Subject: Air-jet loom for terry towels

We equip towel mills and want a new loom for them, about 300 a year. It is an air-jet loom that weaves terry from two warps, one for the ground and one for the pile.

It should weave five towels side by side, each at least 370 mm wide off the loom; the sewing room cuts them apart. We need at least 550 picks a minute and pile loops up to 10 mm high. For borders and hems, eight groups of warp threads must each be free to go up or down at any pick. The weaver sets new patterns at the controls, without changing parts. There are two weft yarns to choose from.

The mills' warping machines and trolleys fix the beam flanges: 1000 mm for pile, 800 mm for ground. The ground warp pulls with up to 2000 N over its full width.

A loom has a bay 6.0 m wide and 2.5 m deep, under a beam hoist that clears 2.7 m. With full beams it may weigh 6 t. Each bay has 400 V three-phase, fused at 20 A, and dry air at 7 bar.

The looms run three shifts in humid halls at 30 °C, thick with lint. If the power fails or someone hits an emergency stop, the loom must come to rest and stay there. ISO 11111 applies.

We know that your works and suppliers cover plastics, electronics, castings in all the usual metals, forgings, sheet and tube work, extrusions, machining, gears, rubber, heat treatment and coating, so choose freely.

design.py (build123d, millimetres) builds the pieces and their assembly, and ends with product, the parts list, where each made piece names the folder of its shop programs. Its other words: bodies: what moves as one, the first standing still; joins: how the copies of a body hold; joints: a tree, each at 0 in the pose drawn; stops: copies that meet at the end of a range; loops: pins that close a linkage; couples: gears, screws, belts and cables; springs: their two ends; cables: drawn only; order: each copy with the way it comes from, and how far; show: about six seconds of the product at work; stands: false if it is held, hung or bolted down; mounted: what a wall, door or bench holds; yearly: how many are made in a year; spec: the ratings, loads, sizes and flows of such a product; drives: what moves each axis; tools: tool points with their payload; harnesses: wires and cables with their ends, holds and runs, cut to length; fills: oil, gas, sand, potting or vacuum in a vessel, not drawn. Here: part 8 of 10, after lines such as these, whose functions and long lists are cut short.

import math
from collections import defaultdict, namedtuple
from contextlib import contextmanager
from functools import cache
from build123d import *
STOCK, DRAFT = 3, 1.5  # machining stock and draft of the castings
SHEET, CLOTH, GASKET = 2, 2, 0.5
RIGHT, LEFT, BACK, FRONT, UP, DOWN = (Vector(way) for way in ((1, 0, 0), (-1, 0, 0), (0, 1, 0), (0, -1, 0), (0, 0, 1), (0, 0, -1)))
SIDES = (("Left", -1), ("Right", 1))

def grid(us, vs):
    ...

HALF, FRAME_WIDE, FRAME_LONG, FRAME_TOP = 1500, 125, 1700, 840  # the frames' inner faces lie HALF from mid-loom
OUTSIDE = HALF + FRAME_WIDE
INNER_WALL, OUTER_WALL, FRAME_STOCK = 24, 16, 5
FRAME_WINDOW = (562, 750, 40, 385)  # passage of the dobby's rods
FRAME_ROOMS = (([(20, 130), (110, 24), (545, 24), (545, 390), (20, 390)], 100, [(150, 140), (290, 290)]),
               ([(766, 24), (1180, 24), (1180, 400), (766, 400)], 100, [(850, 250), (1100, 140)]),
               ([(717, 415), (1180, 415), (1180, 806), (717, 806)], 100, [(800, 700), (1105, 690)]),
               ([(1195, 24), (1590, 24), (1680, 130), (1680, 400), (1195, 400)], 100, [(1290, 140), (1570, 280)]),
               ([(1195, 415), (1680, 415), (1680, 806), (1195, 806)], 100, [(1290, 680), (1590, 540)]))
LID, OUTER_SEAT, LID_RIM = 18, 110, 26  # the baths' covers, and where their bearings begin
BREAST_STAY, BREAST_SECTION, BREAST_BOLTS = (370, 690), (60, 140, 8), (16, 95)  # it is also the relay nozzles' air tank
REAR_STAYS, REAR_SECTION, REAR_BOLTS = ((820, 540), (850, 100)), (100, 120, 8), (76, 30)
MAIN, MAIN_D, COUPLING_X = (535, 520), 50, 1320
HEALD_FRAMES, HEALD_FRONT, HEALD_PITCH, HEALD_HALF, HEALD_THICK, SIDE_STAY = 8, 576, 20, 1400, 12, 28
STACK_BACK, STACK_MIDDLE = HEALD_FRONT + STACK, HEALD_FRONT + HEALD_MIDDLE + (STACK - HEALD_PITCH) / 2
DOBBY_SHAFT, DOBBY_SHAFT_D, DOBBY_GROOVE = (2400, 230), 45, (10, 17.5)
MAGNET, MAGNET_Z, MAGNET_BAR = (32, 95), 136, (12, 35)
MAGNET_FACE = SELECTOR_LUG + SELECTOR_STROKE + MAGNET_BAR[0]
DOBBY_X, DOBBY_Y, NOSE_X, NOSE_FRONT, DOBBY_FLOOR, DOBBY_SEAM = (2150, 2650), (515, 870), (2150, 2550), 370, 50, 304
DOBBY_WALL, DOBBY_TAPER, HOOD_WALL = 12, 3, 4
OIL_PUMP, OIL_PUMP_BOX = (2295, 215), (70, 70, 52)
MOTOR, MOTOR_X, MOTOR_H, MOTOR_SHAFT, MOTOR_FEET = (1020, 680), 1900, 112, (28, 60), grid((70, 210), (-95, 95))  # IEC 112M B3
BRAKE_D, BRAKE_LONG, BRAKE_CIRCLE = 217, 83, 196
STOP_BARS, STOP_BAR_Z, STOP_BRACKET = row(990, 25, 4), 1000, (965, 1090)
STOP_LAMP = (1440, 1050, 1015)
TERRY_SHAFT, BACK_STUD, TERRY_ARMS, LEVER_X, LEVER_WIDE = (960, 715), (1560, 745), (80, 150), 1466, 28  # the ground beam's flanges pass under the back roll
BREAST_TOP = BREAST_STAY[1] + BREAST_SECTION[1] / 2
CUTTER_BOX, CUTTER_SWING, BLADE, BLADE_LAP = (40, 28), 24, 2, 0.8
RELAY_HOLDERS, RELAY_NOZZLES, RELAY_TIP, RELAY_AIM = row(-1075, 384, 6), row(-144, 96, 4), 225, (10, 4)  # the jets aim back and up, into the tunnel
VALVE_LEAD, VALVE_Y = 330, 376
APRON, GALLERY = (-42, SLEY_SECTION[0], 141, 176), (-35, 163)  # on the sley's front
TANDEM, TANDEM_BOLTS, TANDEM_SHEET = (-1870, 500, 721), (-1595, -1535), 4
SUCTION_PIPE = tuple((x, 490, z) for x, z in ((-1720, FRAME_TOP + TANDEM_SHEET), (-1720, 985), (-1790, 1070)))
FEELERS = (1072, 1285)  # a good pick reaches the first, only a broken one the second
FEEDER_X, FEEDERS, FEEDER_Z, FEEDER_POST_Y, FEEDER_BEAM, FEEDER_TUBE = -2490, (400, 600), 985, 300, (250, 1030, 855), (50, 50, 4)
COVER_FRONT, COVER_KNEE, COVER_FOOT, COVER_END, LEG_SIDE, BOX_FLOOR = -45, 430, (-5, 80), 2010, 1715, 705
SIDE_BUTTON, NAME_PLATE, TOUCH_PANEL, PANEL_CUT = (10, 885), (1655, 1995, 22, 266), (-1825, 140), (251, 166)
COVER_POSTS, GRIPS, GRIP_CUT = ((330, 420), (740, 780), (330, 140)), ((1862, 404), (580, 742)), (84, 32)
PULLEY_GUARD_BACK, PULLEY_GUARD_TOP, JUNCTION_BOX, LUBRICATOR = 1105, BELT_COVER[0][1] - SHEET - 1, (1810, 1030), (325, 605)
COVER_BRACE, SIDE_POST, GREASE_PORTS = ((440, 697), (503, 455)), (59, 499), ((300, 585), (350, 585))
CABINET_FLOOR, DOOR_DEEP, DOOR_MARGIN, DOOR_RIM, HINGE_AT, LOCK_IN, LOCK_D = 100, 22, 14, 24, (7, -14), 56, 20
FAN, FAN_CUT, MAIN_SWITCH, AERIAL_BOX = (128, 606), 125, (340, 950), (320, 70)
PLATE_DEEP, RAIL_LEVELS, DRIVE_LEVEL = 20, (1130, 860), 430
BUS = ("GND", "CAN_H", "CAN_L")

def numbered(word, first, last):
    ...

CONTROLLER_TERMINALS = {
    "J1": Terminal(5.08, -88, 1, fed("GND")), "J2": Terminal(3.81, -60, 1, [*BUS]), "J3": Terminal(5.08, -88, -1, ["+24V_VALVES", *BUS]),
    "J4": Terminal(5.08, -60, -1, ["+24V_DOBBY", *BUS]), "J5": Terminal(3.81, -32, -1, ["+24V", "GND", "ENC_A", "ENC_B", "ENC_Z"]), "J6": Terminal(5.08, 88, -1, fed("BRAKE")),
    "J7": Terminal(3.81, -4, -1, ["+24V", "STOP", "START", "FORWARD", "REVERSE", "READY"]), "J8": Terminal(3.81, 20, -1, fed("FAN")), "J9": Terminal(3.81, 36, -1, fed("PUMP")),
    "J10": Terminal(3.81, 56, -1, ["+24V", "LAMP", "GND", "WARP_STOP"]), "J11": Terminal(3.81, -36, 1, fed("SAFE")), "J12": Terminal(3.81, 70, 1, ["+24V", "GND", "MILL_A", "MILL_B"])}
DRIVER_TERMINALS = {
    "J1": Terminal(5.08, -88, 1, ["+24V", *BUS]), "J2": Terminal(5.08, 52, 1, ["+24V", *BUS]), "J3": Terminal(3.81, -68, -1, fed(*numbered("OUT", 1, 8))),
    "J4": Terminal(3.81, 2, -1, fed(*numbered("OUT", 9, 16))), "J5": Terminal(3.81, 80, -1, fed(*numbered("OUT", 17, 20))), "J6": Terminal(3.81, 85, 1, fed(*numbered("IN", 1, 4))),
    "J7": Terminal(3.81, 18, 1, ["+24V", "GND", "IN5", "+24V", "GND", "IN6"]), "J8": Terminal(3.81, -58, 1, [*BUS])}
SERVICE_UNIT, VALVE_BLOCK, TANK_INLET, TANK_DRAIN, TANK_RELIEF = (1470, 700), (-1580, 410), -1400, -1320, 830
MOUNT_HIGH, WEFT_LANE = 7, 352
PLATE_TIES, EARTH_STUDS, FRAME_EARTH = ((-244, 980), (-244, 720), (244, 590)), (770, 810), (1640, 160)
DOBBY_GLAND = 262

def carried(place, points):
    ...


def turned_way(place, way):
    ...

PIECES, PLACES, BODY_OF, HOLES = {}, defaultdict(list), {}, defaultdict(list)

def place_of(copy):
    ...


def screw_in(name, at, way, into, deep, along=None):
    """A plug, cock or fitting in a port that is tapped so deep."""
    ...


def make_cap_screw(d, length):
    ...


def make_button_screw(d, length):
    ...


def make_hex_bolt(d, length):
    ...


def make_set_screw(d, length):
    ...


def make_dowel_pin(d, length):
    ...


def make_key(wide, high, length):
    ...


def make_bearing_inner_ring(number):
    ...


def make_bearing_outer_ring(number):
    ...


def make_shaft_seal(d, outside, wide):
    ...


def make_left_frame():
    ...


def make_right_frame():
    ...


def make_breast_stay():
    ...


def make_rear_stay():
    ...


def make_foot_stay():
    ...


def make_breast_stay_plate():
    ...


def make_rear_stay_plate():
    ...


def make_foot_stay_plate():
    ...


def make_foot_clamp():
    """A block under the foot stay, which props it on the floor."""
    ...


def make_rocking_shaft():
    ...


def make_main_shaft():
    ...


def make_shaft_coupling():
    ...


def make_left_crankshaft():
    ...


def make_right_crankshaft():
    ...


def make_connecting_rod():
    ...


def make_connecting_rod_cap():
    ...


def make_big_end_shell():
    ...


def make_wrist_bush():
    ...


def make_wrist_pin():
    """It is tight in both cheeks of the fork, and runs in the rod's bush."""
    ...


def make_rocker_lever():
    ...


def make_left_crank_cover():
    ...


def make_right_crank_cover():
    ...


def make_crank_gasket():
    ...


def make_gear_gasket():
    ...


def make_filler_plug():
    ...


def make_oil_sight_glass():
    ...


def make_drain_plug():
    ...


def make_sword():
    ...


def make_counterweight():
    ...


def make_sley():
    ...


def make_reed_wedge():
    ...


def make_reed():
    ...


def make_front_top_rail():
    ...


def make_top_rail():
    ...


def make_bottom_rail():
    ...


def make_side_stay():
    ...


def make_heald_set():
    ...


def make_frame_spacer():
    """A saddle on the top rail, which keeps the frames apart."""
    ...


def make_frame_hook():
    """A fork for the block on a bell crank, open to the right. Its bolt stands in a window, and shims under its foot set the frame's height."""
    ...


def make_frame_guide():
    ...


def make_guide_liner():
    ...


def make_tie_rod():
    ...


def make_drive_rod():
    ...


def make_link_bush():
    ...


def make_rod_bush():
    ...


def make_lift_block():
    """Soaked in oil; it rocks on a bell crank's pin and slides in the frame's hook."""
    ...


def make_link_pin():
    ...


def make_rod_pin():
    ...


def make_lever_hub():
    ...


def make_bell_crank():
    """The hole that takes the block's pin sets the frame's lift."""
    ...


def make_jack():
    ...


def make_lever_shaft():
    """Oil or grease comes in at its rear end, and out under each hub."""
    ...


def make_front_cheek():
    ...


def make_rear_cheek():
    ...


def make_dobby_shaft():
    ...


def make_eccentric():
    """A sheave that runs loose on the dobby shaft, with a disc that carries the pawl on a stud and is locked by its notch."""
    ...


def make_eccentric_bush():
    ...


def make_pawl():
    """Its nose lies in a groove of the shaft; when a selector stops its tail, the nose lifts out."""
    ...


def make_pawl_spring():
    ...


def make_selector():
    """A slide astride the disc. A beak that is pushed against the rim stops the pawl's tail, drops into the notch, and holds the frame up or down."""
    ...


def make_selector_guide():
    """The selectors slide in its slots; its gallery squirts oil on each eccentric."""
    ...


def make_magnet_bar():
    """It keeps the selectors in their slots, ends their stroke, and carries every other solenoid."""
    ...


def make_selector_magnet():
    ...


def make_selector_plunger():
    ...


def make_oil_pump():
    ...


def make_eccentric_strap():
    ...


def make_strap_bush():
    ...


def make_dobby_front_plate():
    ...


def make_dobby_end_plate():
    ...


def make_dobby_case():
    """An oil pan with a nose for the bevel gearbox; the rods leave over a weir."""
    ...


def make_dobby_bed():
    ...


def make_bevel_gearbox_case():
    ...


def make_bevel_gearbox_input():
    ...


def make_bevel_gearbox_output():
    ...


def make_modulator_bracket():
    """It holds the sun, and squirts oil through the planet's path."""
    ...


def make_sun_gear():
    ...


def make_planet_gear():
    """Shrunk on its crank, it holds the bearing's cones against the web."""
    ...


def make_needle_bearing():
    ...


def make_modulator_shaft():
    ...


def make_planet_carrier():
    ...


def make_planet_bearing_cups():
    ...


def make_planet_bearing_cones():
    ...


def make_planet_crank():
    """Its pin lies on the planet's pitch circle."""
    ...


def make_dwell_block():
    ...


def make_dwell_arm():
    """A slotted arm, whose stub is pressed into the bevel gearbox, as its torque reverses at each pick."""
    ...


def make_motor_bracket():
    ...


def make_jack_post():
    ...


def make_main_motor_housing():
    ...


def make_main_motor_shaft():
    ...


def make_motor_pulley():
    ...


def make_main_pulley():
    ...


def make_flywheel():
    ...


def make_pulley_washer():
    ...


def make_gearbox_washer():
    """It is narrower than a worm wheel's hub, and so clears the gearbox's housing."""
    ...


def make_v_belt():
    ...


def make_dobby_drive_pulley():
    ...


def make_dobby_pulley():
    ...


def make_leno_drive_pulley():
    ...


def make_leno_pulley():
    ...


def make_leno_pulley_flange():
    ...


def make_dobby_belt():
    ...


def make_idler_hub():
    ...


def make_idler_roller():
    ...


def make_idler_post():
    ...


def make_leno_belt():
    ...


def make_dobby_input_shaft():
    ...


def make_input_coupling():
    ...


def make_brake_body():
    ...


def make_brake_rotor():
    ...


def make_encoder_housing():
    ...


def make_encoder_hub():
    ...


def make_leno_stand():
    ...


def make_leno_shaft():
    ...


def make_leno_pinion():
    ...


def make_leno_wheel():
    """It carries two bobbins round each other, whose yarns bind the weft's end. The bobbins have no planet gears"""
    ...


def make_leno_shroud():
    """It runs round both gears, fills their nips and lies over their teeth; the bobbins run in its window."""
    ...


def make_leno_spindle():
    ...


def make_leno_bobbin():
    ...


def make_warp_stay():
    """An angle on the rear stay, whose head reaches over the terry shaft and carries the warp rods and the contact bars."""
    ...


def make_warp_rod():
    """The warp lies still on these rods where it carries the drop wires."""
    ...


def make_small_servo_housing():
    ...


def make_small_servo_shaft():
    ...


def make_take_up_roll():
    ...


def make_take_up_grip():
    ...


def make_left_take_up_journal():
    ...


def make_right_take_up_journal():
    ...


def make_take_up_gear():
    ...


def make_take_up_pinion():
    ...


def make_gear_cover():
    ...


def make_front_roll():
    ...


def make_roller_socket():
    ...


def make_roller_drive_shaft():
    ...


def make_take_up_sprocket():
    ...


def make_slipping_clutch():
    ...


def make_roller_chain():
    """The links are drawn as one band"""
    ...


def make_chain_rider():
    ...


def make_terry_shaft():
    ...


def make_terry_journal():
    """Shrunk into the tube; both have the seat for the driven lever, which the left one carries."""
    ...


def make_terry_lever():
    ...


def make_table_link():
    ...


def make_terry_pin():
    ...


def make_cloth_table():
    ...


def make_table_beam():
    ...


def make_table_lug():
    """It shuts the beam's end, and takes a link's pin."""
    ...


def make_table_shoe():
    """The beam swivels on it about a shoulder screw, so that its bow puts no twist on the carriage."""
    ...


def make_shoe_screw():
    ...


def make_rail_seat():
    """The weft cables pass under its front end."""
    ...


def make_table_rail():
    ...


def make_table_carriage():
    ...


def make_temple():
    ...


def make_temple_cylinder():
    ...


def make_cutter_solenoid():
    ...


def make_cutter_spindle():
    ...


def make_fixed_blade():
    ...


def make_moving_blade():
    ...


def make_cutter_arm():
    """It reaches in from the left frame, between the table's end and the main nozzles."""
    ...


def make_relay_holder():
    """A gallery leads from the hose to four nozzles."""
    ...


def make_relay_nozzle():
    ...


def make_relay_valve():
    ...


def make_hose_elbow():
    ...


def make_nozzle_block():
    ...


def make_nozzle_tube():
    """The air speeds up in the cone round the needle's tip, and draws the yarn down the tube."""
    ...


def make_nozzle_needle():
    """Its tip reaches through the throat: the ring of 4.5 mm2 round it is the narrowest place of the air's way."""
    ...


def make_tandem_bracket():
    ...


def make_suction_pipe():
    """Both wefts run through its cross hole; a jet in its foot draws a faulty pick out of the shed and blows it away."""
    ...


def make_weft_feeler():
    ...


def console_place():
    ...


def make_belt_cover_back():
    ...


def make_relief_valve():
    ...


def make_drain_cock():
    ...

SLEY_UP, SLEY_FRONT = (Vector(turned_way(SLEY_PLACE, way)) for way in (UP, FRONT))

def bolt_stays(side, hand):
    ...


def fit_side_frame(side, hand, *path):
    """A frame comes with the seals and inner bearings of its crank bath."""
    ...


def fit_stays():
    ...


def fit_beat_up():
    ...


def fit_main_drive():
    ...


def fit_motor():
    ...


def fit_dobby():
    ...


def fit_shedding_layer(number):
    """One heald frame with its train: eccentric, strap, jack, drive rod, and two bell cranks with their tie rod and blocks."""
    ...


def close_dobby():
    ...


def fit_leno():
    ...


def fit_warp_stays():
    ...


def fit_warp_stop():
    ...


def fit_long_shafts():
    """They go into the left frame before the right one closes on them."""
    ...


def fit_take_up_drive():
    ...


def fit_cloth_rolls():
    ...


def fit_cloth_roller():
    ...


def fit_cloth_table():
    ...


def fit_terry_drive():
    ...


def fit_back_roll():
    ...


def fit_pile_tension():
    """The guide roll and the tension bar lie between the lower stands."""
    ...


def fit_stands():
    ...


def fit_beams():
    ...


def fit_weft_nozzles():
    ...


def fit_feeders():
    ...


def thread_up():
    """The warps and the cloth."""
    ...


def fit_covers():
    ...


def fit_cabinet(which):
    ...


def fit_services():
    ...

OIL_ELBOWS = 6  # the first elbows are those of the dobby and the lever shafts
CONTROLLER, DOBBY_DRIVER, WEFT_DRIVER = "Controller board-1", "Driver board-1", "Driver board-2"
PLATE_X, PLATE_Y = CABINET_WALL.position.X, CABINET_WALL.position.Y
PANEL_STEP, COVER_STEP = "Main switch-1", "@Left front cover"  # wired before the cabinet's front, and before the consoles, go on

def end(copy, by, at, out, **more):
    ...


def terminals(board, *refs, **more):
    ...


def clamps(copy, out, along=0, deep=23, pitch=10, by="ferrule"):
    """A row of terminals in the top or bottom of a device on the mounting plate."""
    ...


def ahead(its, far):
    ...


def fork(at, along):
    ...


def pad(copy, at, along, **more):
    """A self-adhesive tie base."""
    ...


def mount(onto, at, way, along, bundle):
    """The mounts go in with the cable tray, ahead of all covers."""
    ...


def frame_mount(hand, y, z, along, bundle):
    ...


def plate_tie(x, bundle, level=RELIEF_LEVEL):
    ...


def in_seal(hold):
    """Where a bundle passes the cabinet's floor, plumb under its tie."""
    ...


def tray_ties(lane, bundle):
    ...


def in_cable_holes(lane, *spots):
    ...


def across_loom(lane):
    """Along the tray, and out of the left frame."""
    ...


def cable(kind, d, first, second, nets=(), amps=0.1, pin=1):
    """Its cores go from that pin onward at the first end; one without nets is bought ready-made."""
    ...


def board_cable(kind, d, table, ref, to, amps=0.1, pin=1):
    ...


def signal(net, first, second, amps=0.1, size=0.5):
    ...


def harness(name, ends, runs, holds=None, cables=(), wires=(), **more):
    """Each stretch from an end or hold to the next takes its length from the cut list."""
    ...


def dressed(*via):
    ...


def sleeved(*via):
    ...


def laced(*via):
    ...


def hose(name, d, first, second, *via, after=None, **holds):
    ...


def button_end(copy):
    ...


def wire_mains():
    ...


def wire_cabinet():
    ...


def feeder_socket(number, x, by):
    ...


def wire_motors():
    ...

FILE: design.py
def wire_controls():
    table, (x, z) = CONTROLLER_TERMINALS, PLATE_TIES[2]
    refs, bars = [ref for ref in numbered("J", 3, 10) if ref != "J6"], numbered("Drop wire bar-", 1, len(STOP_BARS))
    keys = dict(zip(("Stop button-2", "Start button-3", "Jog button-3", "Jog button-4", "Start button-1"), table["J7"].nets[1:]))
    chain = {f"relay {number}": clamps("Safety relay-1", DOWN, *spot, pitch=5) for number, spot in enumerate(((0, 55), (-11, 80), (11, 80)), 1)}
    ends = {**terminals(CONTROLLER, *refs), **chain, **{copy: button_end(copy) for copy in (*keys, "Emergency stop-2", "Emergency stop-3")},
            "weft driver": terminals(WEFT_DRIVER, "J1")["J1"], "dobby driver": terminals(DOBBY_DRIVER, "J1")["J1"],
            "fan": end("Filter fan-2", "lead", place_of("Filter fan-2").position + Vector(-FAN_CUT / 2, 35, -45), LEFT), "pump": end("Lubricator-1", "screw", (LEG_SIDE, *LUBRICATOR), LEFT),
            "thermistor": end("Junction box-1", "screw", (JUNCTION_BOX[0] - 20, JUNCTION_BOX[1] - 40, PULLEY_GUARD_TOP + 25), FRONT),
            "lamp": end("Warp stop lamp-1", "lead", Vector(STOP_LAMP) + Vector(22, 0, 13), RIGHT),
            "brake contacts": clamps("Safety relay-1", DOWN, deep=12, pitch=5), "brake": end("Brake body-1", "lead", (-OUTSIDE - LID - 55, MAIN[0], MAIN[1] - BRAKE_D / 2), DOWN),
            "encoder": end("Encoder housing-1", "M12 5", (-OUTSIDE - LID - BRAKE_LONG - 20, MAIN[0], MAIN[1] - 40), DOWN),
            **{bar: end(bar, "screw", (HEALD_HALF - 30, y, STOP_BAR_Z + 10), UP, row=RIGHT, pitch=8) for bar, y in zip(bars, STOP_BARS)}}
    holds = {"plate": plate_tie(PLATE_X + x, 26, z), "slot": plate_tie(PLATE_X + x, 26), "gate": fork((2020, 1640, 40), FRONT), "floor": fork((1980, 1130, 40), FRONT),
             "right": fork((1830, 925, 45), LEFT), "dobby slot": pad("Dobby cabinet-1", (2247, 1370, 250), UP), "dobby wall": pad("Dobby cabinet-1", (2246, 1345, 440), UP),
             "low": frame_mount(1, 1187, 330, UP, 10), "high": frame_mount(1, 1187, 770, UP, 10), "bracket": pad("Stop bracket-2", (1430, STOP_BRACKET[1] + 4, 990), LEFT),
             **{name: pad(f"Cover post-{number}", (1675, COVER_POSTS[number - 1][0] + 17, COVER_POSTS[number - 1][1]), UP) for name, number in (("low post", 3), ("high post", 1))},
             "cheek": pad("Right cover side-1", (LEG_SIDE - SHEET - 5, 290, 750), UP, after="@Right front cover"),
             "desk": pad("Right frame-1", (OUTSIDE - 10, 125, FRAME_TOP + 5), LEFT),
             **tray_ties("Control", 17), "left": frame_mount(-1, 790, 150, FRONT, 17),
             "front": frame_mount(-1, 470, 200, FRONT, 12), "side": pad("Left cover side-1", (SHEET + 6 - COVER_END, 10, 400), UP)}
    gather = (PLATE_X + x - 20, PLATE_Y - 40, z + 70)
    runs = [*(laced(ref, (PLATE_X + 70 + table[ref].x, PLATE_Y - 110, RAIL_LEVELS[1] - 100), gather, "plate") for ref in refs), *([name, ahead(ends[name], 110), gather, "plate"] for name in (*chain, "brake contacts")),
            laced("plate", "slot", in_seal(holds["slot"]), (PLATE_X + x - 5, PLATE_Y - 75, 35), (2040, 1780, 35), "gate", "floor", (1940, 975, 40), "right", *in_cable_holes("Control", OUTSIDE + 20, HALF),
                  *across_loom("Control"), (-1690, 930, 125), (-1650, 860, 145), "left", (-1650, 620, 180), "front", (-1680, 360, 220), (-1980, 60, 280), "side"),
            ["side", (-1985, 0, 525), "weft driver"], ["side", (-1995, -25, 560), (-1960, -25, 800), (-1720, 170, 850), ahead(ends["Emergency stop-2"], 50), "Emergency stop-2"],
            *(["left", (-1670, 690, 190), ahead(ends[name], 130), name] for name in ("brake", "encoder")),
            ["gate", (2070, 1520, 30), (2230, 1460, 35), (2290, 1435, 55), (2305, 1400, CABINET_FLOOR + 10), "dobby slot", "dobby wall", (2255, 1355, 520), (2268, 1403, 520), "dobby driver"],
            ["dobby wall", (2260, 1345, 560), "fan"],
            sleeved("floor", (1950, 1060, 60), (1800, 1130, 200), (1650, 1187, 240), "low", "high", (1620, 1160, 900), (1500, 1100, 985), "bracket"), ["high", (1635, 1140, 860), (1690, 950, 850), ahead(ends["thermistor"], 60), "thermistor"],
            ["high", (1610, 1150, 920), ahead(ends["lamp"], 50), "lamp"], *(["bracket", (HEALD_HALF - 25, STOP_BRACKET[1] + 4, 1020), ahead(ends[bar], 35), bar] for bar in bars),
            sleeved("right", (1730, 900, 64), (1695, 830, 70), (1680, 420, 70), "low post", "high post", "cheek", (1720, 240, 850), (1700, 135, 855), "desk"),
            ["high post", (1670, 335, 580), "pump"], *(["desk", ahead(ends[copy], 28), copy] for copy in (*list(keys)[:-1], "Emergency stop-3")),
            ["cheek", (1730, 240, 850), ahead(ends["Start button-1"], 60), "Start button-1"]]
    supply, contacts = ["J7", *keys], [("J10.3", "J10.4"), *((f"{bar}.1", f"{bar}.2") for bar in bars)]
    harness("Control cables", ends, runs, holds,
            [*(cable("4x1.5 screened cable", 8.2, ref, to, [f"{table[ref].nets[0]}>+24V", *table[ref].nets[1:]], 5) for ref, to in (("J3", "weft driver"), ("J4", "dobby driver"))),
             board_cable("5x0.25 screened cable", 5.7, table, "J5", "encoder"), cable("2x1 cable", 6, "brake contacts", "brake", ["Brake +", "Brake -"], 3.5), board_cable("2x0.5 cable", 5, table, "J8", "fan", 0.25),
             board_cable("2x0.5 cable", 5, table, "J9", "pump", 0.75), board_cable("2x0.5 cable", 5, table, "J10", "lamp"),
             *(cable("4x0.5 cable", 5.8, name, to, numbered(f"{to} core ", 1, 4)) for name, to in zip(chain, ("Emergency stop-2", "Emergency stop-3", "thermistor")))],
            [*(signal("+24V", f"{a}.1", f"{b}.1") for a, b in zip(supply, keys)), *(signal(net, f"J7.{pin}", f"{copy}.2") for pin, (copy, net) in enumerate(keys.items(), 2)),
             *(signal(net, a, b) for before, after in zip(contacts, contacts[1:]) for net, a, b in zip(("GND", "WARP_STOP"), before, after))], after=COVER_STEP)
    first, second = end("Main motor housing-1", "screw", (MOTOR_X + 140, MOTOR[0] + 135, MOTOR[1] + 52), UP), {**ends["thermistor"], "at": tuple(Vector(ends["thermistor"]["at"]) + RIGHT * 40)}
    harness("Thermistor", {"motor": first, "relay": second}, [["motor", ahead(first, 90), (MOTOR_X + 60, MOTOR[0] - 30, 850), ahead(second, 55), "relay"]], cables=[cable("2x0.5 cable", 5, "motor", "relay", ["T1", "T2"])])


def wire_weft():
    table, y, z, top = DRIVER_TERMINALS, WEFT_LANE, BREAST_TOP + 7, console_place()
    valves, cutters, feelers = numbered("Relay valve-", 1, len(RELAY_HOLDERS)), numbered("Cutter solenoid-", 1, 2), numbered("Weft feeler-", 1, 2)
    ends = {**terminals(WEFT_DRIVER, "J3", "J4", "J7"), **{copy: end(copy, "lead", place_of(copy).position + Vector(-15, -6, 10), LEFT) for copy in valves},
            cutters[0]: end(cutters[0], "lead", place_of(cutters[0]).position + Vector(-23, -4, CUTTER_BOX[1] / 2), UP),
            cutters[1]: end(cutters[1], "lead", place_of(cutters[1]).position + Vector(-10, -CUTTER_BOX[1] / 2, 0), FRONT),
            **{copy: end(copy, "lead", carried(place_of(copy), [(0, GALLERY[0], APRON[2])])[0], -SLEY_UP) for copy in feelers},
            "block": end("Valve block-1", "M12 12", (VALVE_BLOCK[0] - 35, VALVE_BLOCK[1] - 22, FRAME_TOP + 25), LEFT)}
    spots = [-1360, *(x - VALVE_LEAD - 80 for x in RELAY_HOLDERS[1:]), 700, *(x - 120 for x in FEELERS)]
    ties = numbered("stay ", 1, len(spots))
    holds = {"side": pad("Left cover side-1", (SHEET + 9 - COVER_END, 215, 740), UP), "frame": mount("Left frame-1", (-HALF - 70, 312, FRAME_TOP), UP, RIGHT, 15),
             **{name: pad("Breast stay-1", (x, y, z - 4 * (name == ties[-1])), RIGHT) for name, x in zip(ties, spots)}}
    runs = [laced("J3", (-1985, 215, 560), "side"), laced("J4", (-1985, 210, 630), "side"), ["J7", (-1975, 25, 638), (-1925, 40, 640), (-1935, 200, 660), "side"],
            laced("side", (-1985, 240, 815), (-1800, 312, 850), "frame", (-1495, 316, 850), (-1472, 330, 795), (-1430, y - 4, z + 3), *ties), sleeved("side", (-1985, 245, 815), (-1760, 385, 865), "block"),
            ["frame", (-1492, 318, 850), (-1474, 326, 808), (-1455, 362, 775), valves[0]],
            *([name, copy] for name, copy in zip(ties[1:], valves[1:])),
            ["frame", (-1490, 305, 858), (-1470, 298, 930), (-1420, 320, 1040), ahead(ends[cutters[0]], 70), cutters[0]], [ties[-2], (1040, 335, 785), (1105, 296, 850), (1105, 303, 930), (1060, 320, 957), cutters[1]],
            *([name, ahead(ends[copy], 55), copy] for name, copy in zip(ties[-2:], feelers))]
    for later in (*(ends[name] for name in ("J3", "J4", "J7", "block", *cutters)), holds["side"], holds["frame"]):
        later["after"] = COVER_STEP
    harness("Weft cables", ends, runs, holds,
            [*(board_cable("2x0.25 flex cable", 3.6, table, "J3", copy, 0.5, 2 * k + 1) for k, copy in enumerate(valves + cutters)),
             *(board_cable("3x0.14 flex cable", 3.4, table, "J7", copy, 0.05, 3 * k + 1) for k, copy in enumerate(feelers))],
            [signal(net, f"J4.{pin}", f"block.{pin}", 0.35, 0.25) for pin, net in enumerate(table["J4"].nets[:10], 1)], after="@tandem nozzles")
    keys = {copy: button_end(copy) for copy in ("Stop button-1", "Start button-2", "Jog button-1", "Jog button-2")}
    harness("Left buttons", {**terminals(WEFT_DRIVER, "J6"), **keys},
            [sleeved("J6", (-1975, 25, 715), (-1900, 60, 820), (-1720, 105, 860), "desk"), *(["desk", ahead(its, 28), copy] for copy, its in keys.items())],
            {"desk": pad("Left frame-1", (-OUTSIDE + 10, 125, FRAME_TOP + 5), RIGHT)},
            wires=[signal(net, f"J6.{k + 1}", f"{list(keys)[k // 2]}.{k % 2 + 1}") for k, net in enumerate(table["J6"].nets)], after=COVER_STEP)
    panel = end("Touch panel housing-1", "M12 4", carried(top, [(TOUCH_PANEL[0] - 60, TOUCH_PANEL[1] - 60, -40)])[0], turned_way(top, DOWN))
    harness("Panel", {**terminals(WEFT_DRIVER, "J2"), "panel": panel}, [["J2", (-1970, 5, 672), (-1900, 5, 700), ahead(panel, 100), "panel"]], cables=[board_cable("4x0.34 screened cable", 5.5, table, "J2", "panel", 0.6)])
    first, second, third = (feeder_socket(number, x, "M8 3") for number, x in ((1, -135), (1, -155), (2, -155)))
    harness("Feeder bus", {**terminals(WEFT_DRIVER, "J8"), "feeder": first},
            [["J8", (-1965, 25, 560), (-1940, 40, 480), (-1990, 190, 260), "side"], dressed("side", (-2005, 200, 3), (-2170, 260, 3), (-2230, 268, 80), (FEEDER_X, 272, 80), "foot"),
             ["foot", "head", (FEEDER_X - 45, 265, 770), ahead(first, 110), "feeder"]],
            {"side": pad("Left cover side-1", (SHEET + 3 - COVER_END, 200, 140), DOWN),
             **{name: pad("Feeder post-1", (FEEDER_X, FEEDER_POST_Y - FEEDER_TUBE[0] / 2 - 3, level), UP) for name, level in (("foot", 200), ("head", 700))}},
            [board_cable("3x0.25 twisted cable", 4.5, table, "J8", "feeder")])
    harness("Feeder link", {"a": second, "b": third}, [["a", ahead(second, 90), ahead(third, 90), "b"]], cables=[cable("3x0.25 twisted cable", 4.5, "a", "b", BUS)])


def wire_dobby():
    (x, z), taper = DOBBY_SHAFT, math.tan(math.radians(DOBBY_TAPER))
    mouth, way, level = (x, DOBBY_Y[1] - (DOBBY_SEAM + STOCK - DOBBY_GLAND) * taper, DOBBY_GLAND), Vector(0, 1, -taper).normalized(), z + MAGNET_Z + MAGNET[0] / 2
    magnets = {copy: end(copy, "lead", place_of(copy).position + Vector(hand * 30, 0, MAGNET[0] / 2), UP) for copy, (_, hand) in zip(numbered("Selector magnet-", 1, HEALD_FRAMES), SIDES * HEALD_FRAMES)}
    pump = end("Oil pump-1", "lead", place_of("Oil pump-1").position + Vector(OIL_PUMP_BOX[0] / 2, 35, 15), RIGHT)
    holds = {"slot": pad("Dobby cabinet-1", (2246, 1470, 230), DOWN), "gland": {"by": screw_in("Cable gland", mouth, way, "Dobby case-1", DOBBY_WALL + 1), **fork(Vector(mouth) + way * 6, -way)},
             "fork": fork(Vector(mouth) - way * 30, -way),
             **{side: pad(f"Magnet bar-{number}", (x + hand * (MAGNET_FACE + 5), STACK_BACK + 16, level - 14), UP) for number, (side, hand) in enumerate(SIDES, 1)}}
    runs = [*(laced(ref, "slot") for ref in ("J3", "J4", "J5")), sleeved("gland", "fork"), ["fork", ahead(pump, 25), "pump"],
            dressed("slot", (2246, 1470, 190), (2305, 1500, 125), (2305, 1500, 25), (2170, 1500, 25), (2170, 1300, 6), (x, 1050, 6), tuple(Vector(mouth) + way * 70), "gland") | {"cover": "sleeve"},
            *(laced("fork", (x + hand * 15, 812, DOBBY_GLAND + 20), (x + hand * 36, 780, level - 32), side) for side, hand in SIDES),
            *(laced(side, (x + hand * 45, STACK_BACK, level + 30), ahead(its, 25), copy) for (copy, its), (side, hand) in zip(magnets.items(), SIDES * HEALD_FRAMES))]
    pins = [(net, f"{ref}.{pin}") for ref in ("J3", "J4", "J5") for pin, net in enumerate(DRIVER_TERMINALS[ref].nets, 1)]
    leads = [*((f"{copy}.{lead}", 0.3) for copy, lead in grid(magnets, (1, 2, 3, 4))), ("pump.1", 0.5), ("pump.2", 0.5)]
    harness("Dobby magnets", {**terminals(DOBBY_DRIVER, "J3", "J4", "J5", fitted_in_place=True), **magnets, "pump": pump}, runs, holds, after="Cable gland-1",
            wires=[signal(net, pin, lead, amps, 0.25) for (net, pin), (lead, amps) in zip(pins, leads)])


def wire_load_pin():
    pin, (y, z) = end("Load pin-1", "lead", (HALF + INNER_WALL, *BACK_STUD), RIGHT), FRAME_ROOMS[-1][-1][-1]
    holds = {**{name: pad("Right frame-1", (OUTSIDE + 3, y, level), DOWN) for name, level in (("high", 410), ("low", 120))},
             **{name: pad("Dobby cabinet-1", (2243, 1630, level), UP) for name, level in (("slot", 260), ("wall", 440))}}
    harness("Warp tension", {"pin": pin, **terminals(DOBBY_DRIVER, "J2", fitted_in_place=True)},
            [["pin", (HALF + 75, y - 20, BACK_STUD[1] - 50), (OUTSIDE - 25, y, z + 20), (OUTSIDE + 6, y, z - 45), "high", "low"],
             dressed("low", (OUTSIDE + 3, y, 3), (1900, 1540, 3), (2305, 1540, 3), (2305, 1560, 125), (2243, 1630, 205), "slot"), ["slot", "wall", (2255, 1610, 525), (2268, 1548, 525), "J2"]],
            holds, [board_cable("4x0.34 screened cable", 5.5, DRIVER_TERMINALS, "J2", "pin")])


def elbow_end(number):
    place = place_of(f"Hose elbow-{number}")
    return end(f"Hose elbow-{number}", "fitting", carried(place, [(14, 0, 10)])[0], turned_way(place, RIGHT))


def lay_oil_lines():
    """The dobby's pump feeds the selector guide, and through it the modulator, and the jacks' shaft; the grease pump feeds the bell cranks' shafts."""
    shafts = [elbow_end(number) for number in range(4, OIL_ELBOWS + 1)]
    left, right = (end("Oil pump-1", "fitting", place_of("Oil pump-1").position + Vector(way * 20, 44, OIL_PUMP_BOX[1] / 2), UP) for way in (-1, 1))
    later = {"after": f"Hose elbow-{OIL_ELBOWS}"}
    hose("Guide oil", 6, right, elbow_end(3) | later, after="Oil pump-1")
    hose("Jack oil", 6, left, shafts[2] | later, after="Oil pump-1")
    hose("Modulator oil", 6, elbow_end(2), elbow_end(1), **later)
    for name, shaft, port, lane in zip(("Left grease", "Right grease"), shafts, GREASE_PORTS, (10, 0)):
        y, z = REAR_STAYS[0][0] + 15 + lane, REAR_STAYS[0][1] - REAR_SECTION[1] / 2 - 3
        pads = {f"stay {number}": pad("Rear stay-1", (x, y, z), LEFT) for number, x in enumerate(range(1300, round(shaft["at"][0]) + 80, -300), 1)}
        hose(name, 6, end("Lubricator-1", "fitting", (LEG_SIDE, *port), LEFT, after=COVER_STEP), shaft, (1680, port[0], 550), (1670, 365, 470), (1660, 440, 400), (1655, 560, 375), "window", (1450, 700, 400), *pads,
             window=pad("Right frame-1", (HALF + 60, 620 + lane, FRAME_WINDOW[3] - 5), LEFT), **later, **pads)


def lay_hoses():
    (y, z), x, unit = SERVICE_UNIT, -OUTSIDE - 55, "Air service unit-1"
    hose("Air supply", 16, {"by": "open", "at": (x, y + 380, 9), "out": tuple(FRONT)}, end(unit, "fitting", (x, y + 100, z), BACK), (x, y + 250, 20), (x, y + 220, z))
    hose("Tank hose", 16, end(unit, "fitting", (x, y - 100, z - 18), FRONT), end("Hose fitting-1", "fitting", carried(place_of("Hose fitting-1"), [(0, 0, 26)])[0], DOWN),
         (x, 1100, z - 30), (x + 30, 810, 640), "frame", (x - 20, 740, 330), (-OUTSIDE, 640, 290), (-1450, 570, 290), (TANK_INLET, BREAST_STAY[0] + 20, 400), frame=frame_mount(-1, 790, 500, DOWN, 16))
    hose("Block hose", 10, end(unit, "fitting", (x, y - 100, z + 18), FRONT), end("Valve block-1", "fitting", (VALVE_BLOCK[0] - 35, VALVE_BLOCK[1] + 10, FRAME_TOP + 20), LEFT),
         (x, 1150, z + 30), "frame", (x + 10, 720, 790), (x - 40, 470, 800), (x - 30, VALVE_BLOCK[1] + 10, FRAME_TOP + 15), frame=frame_mount(-1, 900, 780, FRONT, 10))
    for number in range(1, len(RELAY_HOLDERS) + 1):
        hose(f"Relay hose {number}", 6, end(f"Relay valve-{number}", "fitting", carried(place_of(f"Relay valve-{number}"), [(24, 0, 25)])[0], RIGHT), elbow_end(OIL_ELBOWS + number))
    for number, (name, (u, v)) in enumerate(zip(("Front main", "Rear main", "Front tandem", "Rear tandem"), grid((0, -22), (-20, 20))), len(RELAY_HOLDERS) + 1):
        port, nozzle = end("Valve block-1", "fitting", carried(place_of("Valve block-1"), [(u, v, 46)])[0], UP), elbow_end(OIL_ELBOWS + number)
        hose(f"{name} hose", 6, port, nozzle, *([ahead(port, 80), (TANDEM[0] - 40, port["at"][1] - 20, 990 + v), ahead(nozzle, 70 + v)] if u else [ahead(port, 110), ahead(nozzle, 60)]))
    port, jet = end("Valve block-1", "fitting", carried(place_of("Valve block-1"), [(-22, 0, 46)])[0], UP), elbow_end(len(PLACES["Hose elbow"]))
    hose("Suction hose", 6, port, jet, ahead(port, 50), (SUCTION_PIPE[0][0] - 30, VALVE_BLOCK[1], 925), (SUCTION_PIPE[0][0] - 90, 440, 850), ahead(jet, 50))


# ================================================================ The loom
fit_side_frame(*SIDES[0])
fit_stays()
fit_long_shafts()
fit_side_frame(*SIDES[1], RIGHT * 400)
bolt_stays(*SIDES[0])
bolt_stays(*SIDES[1])
fit_beat_up()
fit_main_drive()
fit_dobby()
for layer in range(HEALD_FRAMES):
    fit_shedding_layer(layer + 1)
close_dobby()
fit_motor()
fit_warp_stays()
fit_leno()
fit_take_up_drive()
fit_weft_nozzles()
fit_cloth_table()
fit_cloth_rolls()
fit_cloth_roller()
fit_terry_drive()
fit_warp_stop()
fit_pile_tension()
fit_stands()
fit_services()
fit_back_roll()
fit_beams()
fit_feeders()
thread_up()
fit_cabinet("Control")
fit_cabinet("Dobby")
wire_dobby()
fit_covers()
wire_mains()
wire_cabinet()
wire_motors()
wire_controls()
wire_weft()
wire_load_pin()
lay_oil_lines()
lay_hoses()

if __name__ == "__main__":
    assembly = Compound(children=[
        *[place * make_left_frame() for place in PLACES["Left frame"]],  # Left frame
        *[place * make_shaft_seal(50, 80, 8) for place in PLACES["Shaft seal 50x80x8"]],  # Shaft seal 50x80x8

        *[place * make_bearing_outer_ring(6210) for place in PLACES["Bearing 6210 outer ring"]],  # Bearing 6210 outer ring
        *[place * make_bearing_inner_ring(6210) for place in PLACES["Bearing 6210 inner ring"]],  # Bearing 6210 inner ring
        *[place * make_shaft_seal(70, 100, 8) for place in PLACES["Shaft seal 70x100x8"]],  # Shaft seal 70x100x8
        *[place * make_bearing_outer_ring(6212) for place in PLACES["Bearing 6212 outer ring"]],  # Bearing 6212 outer ring
        *[place * make_bearing_inner_ring(6212) for place in PLACES["Bearing 6212 inner ring"]],  # Bearing 6212 inner ring
        *[place * make_bearing_outer_ring(6208) for place in PLACES["Bearing 6208 outer ring"]],  # Bearing 6208 outer ring
        *[place * make_bearing_inner_ring(6208) for place in PLACES["Bearing 6208 inner ring"]],  # Bearing 6208 inner ring
        *[place * make_shaft_seal(50, 70, 8) for place in PLACES["Shaft seal 50x70x8"]],  # Shaft seal 50x70x8
        *[place * make_foot_stay() for place in PLACES["Foot stay"]],  # Foot stay
        *[place * make_foot_stay_plate() for place in PLACES["Foot stay plate"]],  # Foot stay plate
        *[place * make_foot_clamp() for place in PLACES["Foot clamp"]],  # Foot clamp
        *[place * make_hex_bolt(12, 25) for place in PLACES["Hex bolt M12x25"]],  # Hex bolt M12x25
        *[place * make_front_cheek() for place in PLACES["Front cheek"]],  # Front cheek
        *[place * make_lever_shaft() for place in PLACES["Lever shaft"]],  # Lever shaft
        *[place * make_rear_stay() for place in PLACES["Rear stay"]],  # Rear stay
        *[place * make_rear_stay_plate() for place in PLACES["Rear stay plate"]],  # Rear stay plate
        *[place * make_breast_stay() for place in PLACES["Breast stay"]],  # Breast stay
        *[place * make_breast_stay_plate() for place in PLACES["Breast stay plate"]],  # Breast stay plate
        *[place * make_rail_seat() for place in PLACES["Rail seat"]],  # Rail seat
        *[place * make_relay_valve() for place in PLACES["Relay valve"]],  # Relay valve
        *[place * make_relief_valve() for place in PLACES["Relief valve"]],  # Relief valve
        *[place * make_drain_cock() for place in PLACES["Drain cock"]],  # Drain cock
        *[place * make_rocking_shaft() for place in PLACES["Rocking shaft"]],  # Rocking shaft
        *[place * make_take_up_roll() for place in PLACES["Take-up roll"]],  # Take-up roll
        *[place * make_take_up_grip() for place in PLACES["Take-up grip"]],  # Take-up grip
        *[place * make_left_take_up_journal() for place in PLACES["Left take-up journal"]],  # Left take-up journal
        *[place * make_right_take_up_journal() for place in PLACES["Right take-up journal"]],  # Right take-up journal
        *[place * make_terry_shaft() for place in PLACES["Terry shaft"]],  # Terry shaft
        *[place * make_terry_journal() for place in PLACES["Terry journal"]],  # Terry journal
        *[place * make_key(12, 8, 25) for place in PLACES["Key 12x8x25"]],  # Key 12x8x25
        *[place * make_terry_lever() for place in PLACES["Terry lever"]],  # Terry lever
        *[place * make_right_frame() for place in PLACES["Right frame"]],  # Right frame
        *[place * make_cap_screw(12, 40) for place in PLACES["Cap screw M12x40"]],  # Cap screw M12x40
        *[place * make_hex_bolt(16, 45) for place in PLACES["Hex bolt M16x45"]],  # Hex bolt M16x45
        *[place * make_key(18, 11, 56) for place in PLACES["Key 18x11x56"]],  # Key 18x11x56
        *[place * make_left_crankshaft() for place in PLACES["Left crankshaft"]],  # Left crankshaft
        *[place * make_big_end_shell() for place in PLACES["Big end shell"]],  # Big end shell
        *[place * make_connecting_rod() for place in PLACES["Connecting rod"]],  # Connecting rod
        *[place * make_wrist_bush() for place in PLACES["Wrist bush"]],  # Wrist bush
        *[place * make_dowel_pin(5, 16) for place in PLACES["Dowel pin 5x16"]],  # Dowel pin 5x16
        *[place * make_connecting_rod_cap() for place in PLACES["Connecting rod cap"]],  # Connecting rod cap
        *[place * make_cap_screw(10, 45) for place in PLACES["Cap screw M10x45"]],  # Cap screw M10x45
        *[place * make_rocker_lever() for place in PLACES["Rocker lever"]],  # Rocker lever
        *[place * make_wrist_pin() for place in PLACES["Wrist pin"]],  # Wrist pin
        *[place * make_dowel_pin(8, 30) for place in PLACES["Dowel pin 8x30"]],  # Dowel pin 8x30
        *[place * make_crank_gasket() for place in PLACES["Crank gasket"]],  # Crank gasket
        *[place * make_left_crank_cover() for place in PLACES["Left crank cover"]],  # Left crank cover
        *[place * make_filler_plug() for place in PLACES["Filler plug"]],  # Filler plug
        *[place * make_oil_sight_glass() for place in PLACES["Oil sight glass"]],  # Oil sight glass
        *[place * make_drain_plug() for place in PLACES["Drain plug"]],  # Drain plug
        *[place * make_cap_screw(10, 30) for place in PLACES["Cap screw M10x30"]],  # Cap screw M10x30
        *[place * make_main_shaft() for place in PLACES["Main shaft"]],  # Main shaft
        *[place * make_shaft_coupling() for place in PLACES["Shaft coupling"]],  # Shaft coupling
        *[place * make_leno_drive_pulley() for place in PLACES["Leno drive pulley"]],  # Leno drive pulley
        *[place * make_right_crankshaft() for place in PLACES["Right crankshaft"]],  # Right crankshaft
        *[place * make_right_crank_cover() for place in PLACES["Right crank cover"]],  # Right crank cover
        *[place * make_set_screw(6, 10) for place in PLACES["Set screw M6x10"]],  # Set screw M6x10
        *[place * make_sword() for place in PLACES["Sword"]],  # Sword
        *[place * make_counterweight() for place in PLACES["Counterweight"]],  # Counterweight
        *[place * make_sley() for place in PLACES["Sley"]],  # Sley
        *[place * make_cap_screw(6, 45) for place in PLACES["Cap screw M6x45"]],  # Cap screw M6x45
        *[place * make_reed() for place in PLACES["Reed"]],  # Reed
        *[place * make_reed_wedge() for place in PLACES["Reed wedge"]],  # Reed wedge
        *[place * make_cap_screw(5, 30) for place in PLACES["Cap screw M5x30"]],  # Cap screw M5x30
        *[place * make_key(12, 8, 40) for place in PLACES["Key 12x8x40"]],  # Key 12x8x40
        *[place * make_brake_body() for place in PLACES["Brake body"]],  # Brake body
        *[place * make_brake_rotor() for place in PLACES["Brake rotor"]],  # Brake rotor
        *[place * make_cap_screw(8, 95) for place in PLACES["Cap screw M8x95"]],  # Cap screw M8x95
        *[place * make_encoder_housing() for place in PLACES["Encoder housing"]],  # Encoder housing
        *[place * make_encoder_hub() for place in PLACES["Encoder hub"]],  # Encoder hub
        *[place * make_button_screw(5, 10) for place in PLACES["Button screw M5x10"]],  # Button screw M5x10
        *[place * make_bearing_outer_ring(6206) for place in PLACES["Bearing 6206 outer ring"]],  # Bearing 6206 outer ring
        *[place * make_bearing_inner_ring(6206) for place in PLACES["Bearing 6206 inner ring"]],  # Bearing 6206 inner ring
        *[place * make_dobby_input_shaft() for place in PLACES["Dobby input shaft"]],  # Dobby input shaft
        *[place * make_key(14, 9, 63) for place in PLACES["Key 14x9x63"]],  # Key 14x9x63
        *[place * make_flywheel() for place in PLACES["Flywheel"]],  # Flywheel
        *[place * make_dobby_drive_pulley() for place in PLACES["Dobby drive pulley"]],  # Dobby drive pulley
        *[place * make_key(12, 8, 63) for place in PLACES["Key 12x8x63"]],  # Key 12x8x63
        *[place * make_dobby_pulley() for place in PLACES["Dobby pulley"]],  # Dobby pulley
        *[place * make_input_coupling() for place in PLACES["Input coupling"]],  # Input coupling
        *[place * make_idler_post() for place in PLACES["Idler post"]],  # Idler post
        *[place * make_idler_hub() for place in PLACES["Idler hub"]],  # Idler hub
        *[place * make_idler_roller() for place in PLACES["Idler roller"]],  # Idler roller
        *[place * make_cap_screw(12, 200) for place in PLACES["Cap screw M12x200"]],  # Cap screw M12x200
        *[place * make_dobby_belt() for place in PLACES["Dobby belt"]],  # Dobby belt
        *[place * make_main_pulley() for place in PLACES["Main pulley"]],  # Main pulley
        *[place * make_pulley_washer() for place in PLACES["Pulley washer"]],  # Pulley washer
        *[place * make_hex_bolt(10, 25) for place in PLACES["Hex bolt M10x25"]],  # Hex bolt M10x25
        *[place * make_dobby_bed() for place in PLACES["Dobby bed"]],  # Dobby bed
        *[place * make_dobby_case() for place in PLACES["Dobby case"]],  # Dobby case
        *[place * make_modulator_bracket() for place in PLACES["Modulator bracket"]],  # Modulator bracket
        *[place * make_sun_gear() for place in PLACES["Sun gear"]],  # Sun gear
        *[place * make_needle_bearing() for place in PLACES["Needle bearing"]],  # Needle bearing
        *[place * make_modulator_shaft() for place in PLACES["Modulator shaft"]],  # Modulator shaft
        *[place * make_key(8, 7, 22) for place in PLACES["Key 8x7x22"]],  # Key 8x7x22
        *[place * make_planet_carrier() for place in PLACES["Planet carrier"]],  # Planet carrier
        *[place * make_planet_bearing_cups() for place in PLACES["Planet bearing cups"]],  # Planet bearing cups
        *[place * make_planet_bearing_cones() for place in PLACES["Planet bearing cones"]],  # Planet bearing cones
        *[place * make_planet_crank() for place in PLACES["Planet crank"]],  # Planet crank
        *[place * make_planet_gear() for place in PLACES["Planet gear"]],  # Planet gear
        *[place * make_dwell_block() for place in PLACES["Dwell block"]],  # Dwell block
        *[place * make_bearing_outer_ring(6205) for place in PLACES["Bearing 6205 outer ring"]],  # Bearing 6205 outer ring
        *[place * make_bearing_inner_ring(6205) for place in PLACES["Bearing 6205 inner ring"]],  # Bearing 6205 inner ring
        *[place * make_hose_elbow() for place in PLACES["Hose elbow"]],  # Hose elbow
        *[place * make_dobby_front_plate() for place in PLACES["Dobby front plate"]],  # Dobby front plate
        *[place * make_dobby_shaft() for place in PLACES["Dobby shaft"]],  # Dobby shaft
        *[place * make_key(8, 7, 70) for place in PLACES["Key 8x7x70"]],  # Key 8x7x70
        *[place * make_bevel_gearbox_case() for place in PLACES["Bevel gearbox case"]],  # Bevel gearbox case
        *[place * make_bevel_gearbox_input() for place in PLACES["Bevel gearbox input"]],  # Bevel gearbox input
        *[place * make_bevel_gearbox_output() for place in PLACES["Bevel gearbox output"]],  # Bevel gearbox output
        *[place * make_cap_screw(10, 160) for place in PLACES["Cap screw M10x160"]],  # Cap screw M10x160
        *[place * make_dwell_arm() for place in PLACES["Dwell arm"]],  # Dwell arm
        *[place * make_key(8, 7, 40) for place in PLACES["Key 8x7x40"]],  # Key 8x7x40
        *[place * make_shaft_seal(25, 47, 8) for place in PLACES["Shaft seal 25x47x8"]],  # Shaft seal 25x47x8
        *[place * make_frame_guide() for place in PLACES["Frame guide"]],  # Frame guide
        *[place * make_guide_liner() for place in PLACES["Guide liner"]],  # Guide liner
        *[place * make_cap_screw(6, 25) for place in PLACES["Cap screw M6x25"]],  # Cap screw M6x25
        *[place * make_eccentric() for place in PLACES["Eccentric"]],  # Eccentric
        *[place * make_eccentric_bush() for place in PLACES["Eccentric bush"]],  # Eccentric bush
        *[place * make_pawl() for place in PLACES["Pawl"]],  # Pawl
        *[place * make_pawl_spring() for place in PLACES["Pawl spring"]],  # Pawl spring
        *[place * make_jack() for place in PLACES["Jack"]],  # Jack
        *[place * make_lever_hub() for place in PLACES["Lever hub"]],  # Lever hub
        *[place * make_bell_crank() for place in PLACES["Bell crank"]],  # Bell crank
        *[place * make_eccentric_strap() for place in PLACES["Eccentric strap"]],  # Eccentric strap
        *[place * make_strap_bush() for place in PLACES["Strap bush"]],  # Strap bush
        *[place * make_rod_bush() for place in PLACES["Rod bush"]],  # Rod bush
        *[place * make_rod_pin() for place in PLACES["Rod pin"]],  # Rod pin
        *[place * make_drive_rod() for place in PLACES["Drive rod"]],  # Drive rod
        *[place * make_tie_rod() for place in PLACES["Tie rod"]],  # Tie rod
        *[place * make_lift_block() for place in PLACES["Lift block"]],  # Lift block
        *[place * make_link_pin() for place in PLACES["Link pin"]],  # Link pin
        *[place * make_side_stay() for place in PLACES["Side stay"]],  # Side stay
        *[place * make_front_top_rail() for place in PLACES["Front top rail"]],  # Front top rail
        *[place * make_bottom_rail() for place in PLACES["Bottom rail"]],  # Bottom rail
        *[place * make_heald_set() for place in PLACES["Heald set"]],  # Heald set
        *[place * make_frame_spacer() for place in PLACES["Frame spacer"]],  # Frame spacer
        *[place * make_frame_hook() for place in PLACES["Frame hook"]],  # Frame hook
        *[place * make_hex_bolt(6, 25) for place in PLACES["Hex bolt M6x25"]],  # Hex bolt M6x25
        *[place * make_top_rail() for place in PLACES["Top rail"]],  # Top rail
        *[place * make_dobby_end_plate() for place in PLACES["Dobby end plate"]],  # Dobby end plate
        *[place * make_oil_pump() for place in PLACES["Oil pump"]],  # Oil pump
        *[place * make_selector_guide() for place in PLACES["Selector guide"]],  # Selector guide
        *[place * make_selector() for place in PLACES["Selector"]],  # Selector
        *[place * make_magnet_bar() for place in PLACES["Magnet bar"]],  # Magnet bar
        *[place * make_selector_magnet() for place in PLACES["Selector magnet"]],  # Selector magnet
        *[place * make_selector_plunger() for place in PLACES["Selector plunger"]],  # Selector plunger
        *[place * make_cap_screw(6, 80) for place in PLACES["Cap screw M6x80"]],  # Cap screw M6x80
        *[place * make_rear_cheek() for place in PLACES["Rear cheek"]],  # Rear cheek
        *[place * make_jack_post() for place in PLACES["Jack post"]],  # Jack post
        *[place * make_motor_bracket() for place in PLACES["Motor bracket"]],  # Motor bracket
        *[place * make_belt_cover_back() for place in PLACES["Belt cover back"]],  # Belt cover back
        *[place * make_button_screw(6, 12) for place in PLACES["Button screw M6x12"]],  # Button screw M6x12
        *[place * make_hex_bolt(12, 80) for place in PLACES["Hex bolt M12x80"]],  # Hex bolt M12x80
        *[place * make_main_motor_housing() for place in PLACES["Main motor housing"]],  # Main motor housing
        *[place * make_main_motor_shaft() for place in PLACES["Main motor shaft"]],  # Main motor shaft
        *[place * make_motor_pulley() for place in PLACES["Motor pulley"]],  # Motor pulley
        *[place * make_v_belt() for place in PLACES["V-belt"]],  # V-belt
        *[place * make_warp_stay() for place in PLACES["Warp stay"]],  # Warp stay
        *[place * make_warp_rod() for place in PLACES["Warp rod"]],  # Warp rod
        *[place * make_cap_screw(8, 20) for place in PLACES["Cap screw M8x20"]],  # Cap screw M8x20
        *[place * make_leno_shaft() for place in PLACES["Leno shaft"]],  # Leno shaft
        *[place * make_leno_shroud() for place in PLACES["Leno shroud"]],  # Leno shroud
        *[place * make_leno_pinion() for place in PLACES["Leno pinion"]],  # Leno pinion
        *[place * make_leno_stand() for place in PLACES["Leno stand"]],  # Leno stand
        *[place * make_leno_wheel() for place in PLACES["Leno wheel"]],  # Leno wheel
        *[place * make_link_bush() for place in PLACES["Link bush"]],  # Link bush
        *[place * make_terry_pin() for place in PLACES["Terry pin"]],  # Terry pin
        *[place * make_leno_bobbin() for place in PLACES["Leno bobbin"]],  # Leno bobbin
        *[place * make_leno_spindle() for place in PLACES["Leno spindle"]],  # Leno spindle
        *[place * make_leno_pulley() for place in PLACES["Leno pulley"]],  # Leno pulley
        *[place * make_leno_pulley_flange() for place in PLACES["Leno pulley flange"]],  # Leno pulley flange
        *[place * make_leno_belt() for place in PLACES["Leno belt"]],  # Leno belt
        *[place * make_take_up_gear() for place in PLACES["Take-up gear"]],  # Take-up gear
        *[place * make_take_up_pinion() for place in PLACES["Take-up pinion"]],  # Take-up pinion
        *[place * make_gear_gasket() for place in PLACES["Gear gasket"]],  # Gear gasket
        *[place * make_gear_cover() for place in PLACES["Gear cover"]],  # Gear cover
        *[place * make_shaft_seal(30, 47, 8) for place in PLACES["Shaft seal 30x47x8"]],  # Shaft seal 30x47x8
        *[place * make_cap_screw(8, 30) for place in PLACES["Cap screw M8x30"]],  # Cap screw M8x30
        *[place * make_gearbox_washer() for place in PLACES["Gearbox washer"]],  # Gearbox washer
        *[place * make_small_servo_housing() for place in PLACES["Small servo housing"]],  # Small servo housing
        *[place * make_small_servo_shaft() for place in PLACES["Small servo shaft"]],  # Small servo shaft
        *[place * make_roller_drive_shaft() for place in PLACES["Roller drive shaft"]],  # Roller drive shaft
        *[place * make_roller_socket() for place in PLACES["Roller socket"]],  # Roller socket
        *[place * make_slipping_clutch() for place in PLACES["Slipping clutch"]],  # Slipping clutch
        *[place * make_take_up_sprocket() for place in PLACES["Take-up sprocket"]],  # Take-up sprocket
        *[place * make_roller_chain() for place in PLACES["Roller chain"]],  # Roller chain
        *[place * make_chain_rider() for place in PLACES["Chain rider"]],  # Chain rider
        *[place * make_relay_holder() for place in PLACES["Relay holder"]],  # Relay holder
        *[place * make_relay_nozzle() for place in PLACES["Relay nozzle"]],  # Relay nozzle
        *[place * make_weft_feeler() for place in PLACES["Weft feeler"]],  # Weft feeler
        *[place * make_nozzle_block() for place in PLACES["Nozzle block"]],  # Nozzle block
        *[place * make_nozzle_tube() for place in PLACES["Nozzle tube"]],  # Nozzle tube
        *[place * make_nozzle_needle() for place in PLACES["Nozzle needle"]],  # Nozzle needle
        *[place * make_tandem_bracket() for place in PLACES["Tandem bracket"]],  # Tandem bracket
        *[place * make_suction_pipe() for place in PLACES["Suction pipe"]],  # Suction pipe
        *[place * make_table_rail() for place in PLACES["Table rail"]],  # Table rail
        *[place * make_table_carriage() for place in PLACES["Table carriage"]],  # Table carriage
        *[place * make_cap_screw(4, 16) for place in PLACES["Cap screw M4x16"]],  # Cap screw M4x16
        *[place * make_table_beam() for place in PLACES["Table beam"]],  # Table beam
        *[place * make_cloth_table() for place in PLACES["Cloth table"]],  # Cloth table
        *[place * make_table_lug() for place in PLACES["Table lug"]],  # Table lug
        *[place * make_table_shoe() for place in PLACES["Table shoe"]],  # Table shoe
        *[place * make_shoe_screw() for place in PLACES["Shoe screw"]],  # Shoe screw
        *[place * make_table_link() for place in PLACES["Table link"]],  # Table link
        *[place * make_temple() for place in PLACES["Temple"]],  # Temple
        *[place * make_temple_cylinder() for place in PLACES["Temple cylinder"]],  # Temple cylinder
        *[place * make_cutter_arm() for place in PLACES["Cutter arm"]],  # Cutter arm
        *[place * make_cutter_solenoid() for place in PLACES["Cutter solenoid"]],  # Cutter solenoid
        *[place * make_cutter_spindle() for place in PLACES["Cutter spindle"]],  # Cutter spindle
        *[place * make_fixed_blade() for place in PLACES["Fixed blade"]],  # Fixed blade
        *[place * make_cap_screw(3, 8) for place in PLACES["Cap screw M3x8"]],  # Cap screw M3x8
        *[place * make_moving_blade() for place in PLACES["Moving blade"]],  # Moving blade
        *[place * make_front_roll() for place in PLACES["Front roll"]],  # Front roll
        *[place * make_bearing_outer_ring(6004) for place in PLACES["Bearing 6004 outer ring"]],  # Bearing 6004 outer ring
        *[place * make_bearing_inner_ring(6004) for place in PLACES["Bearing 6004 inner ring"]],  # Bearing 6004 inner ring
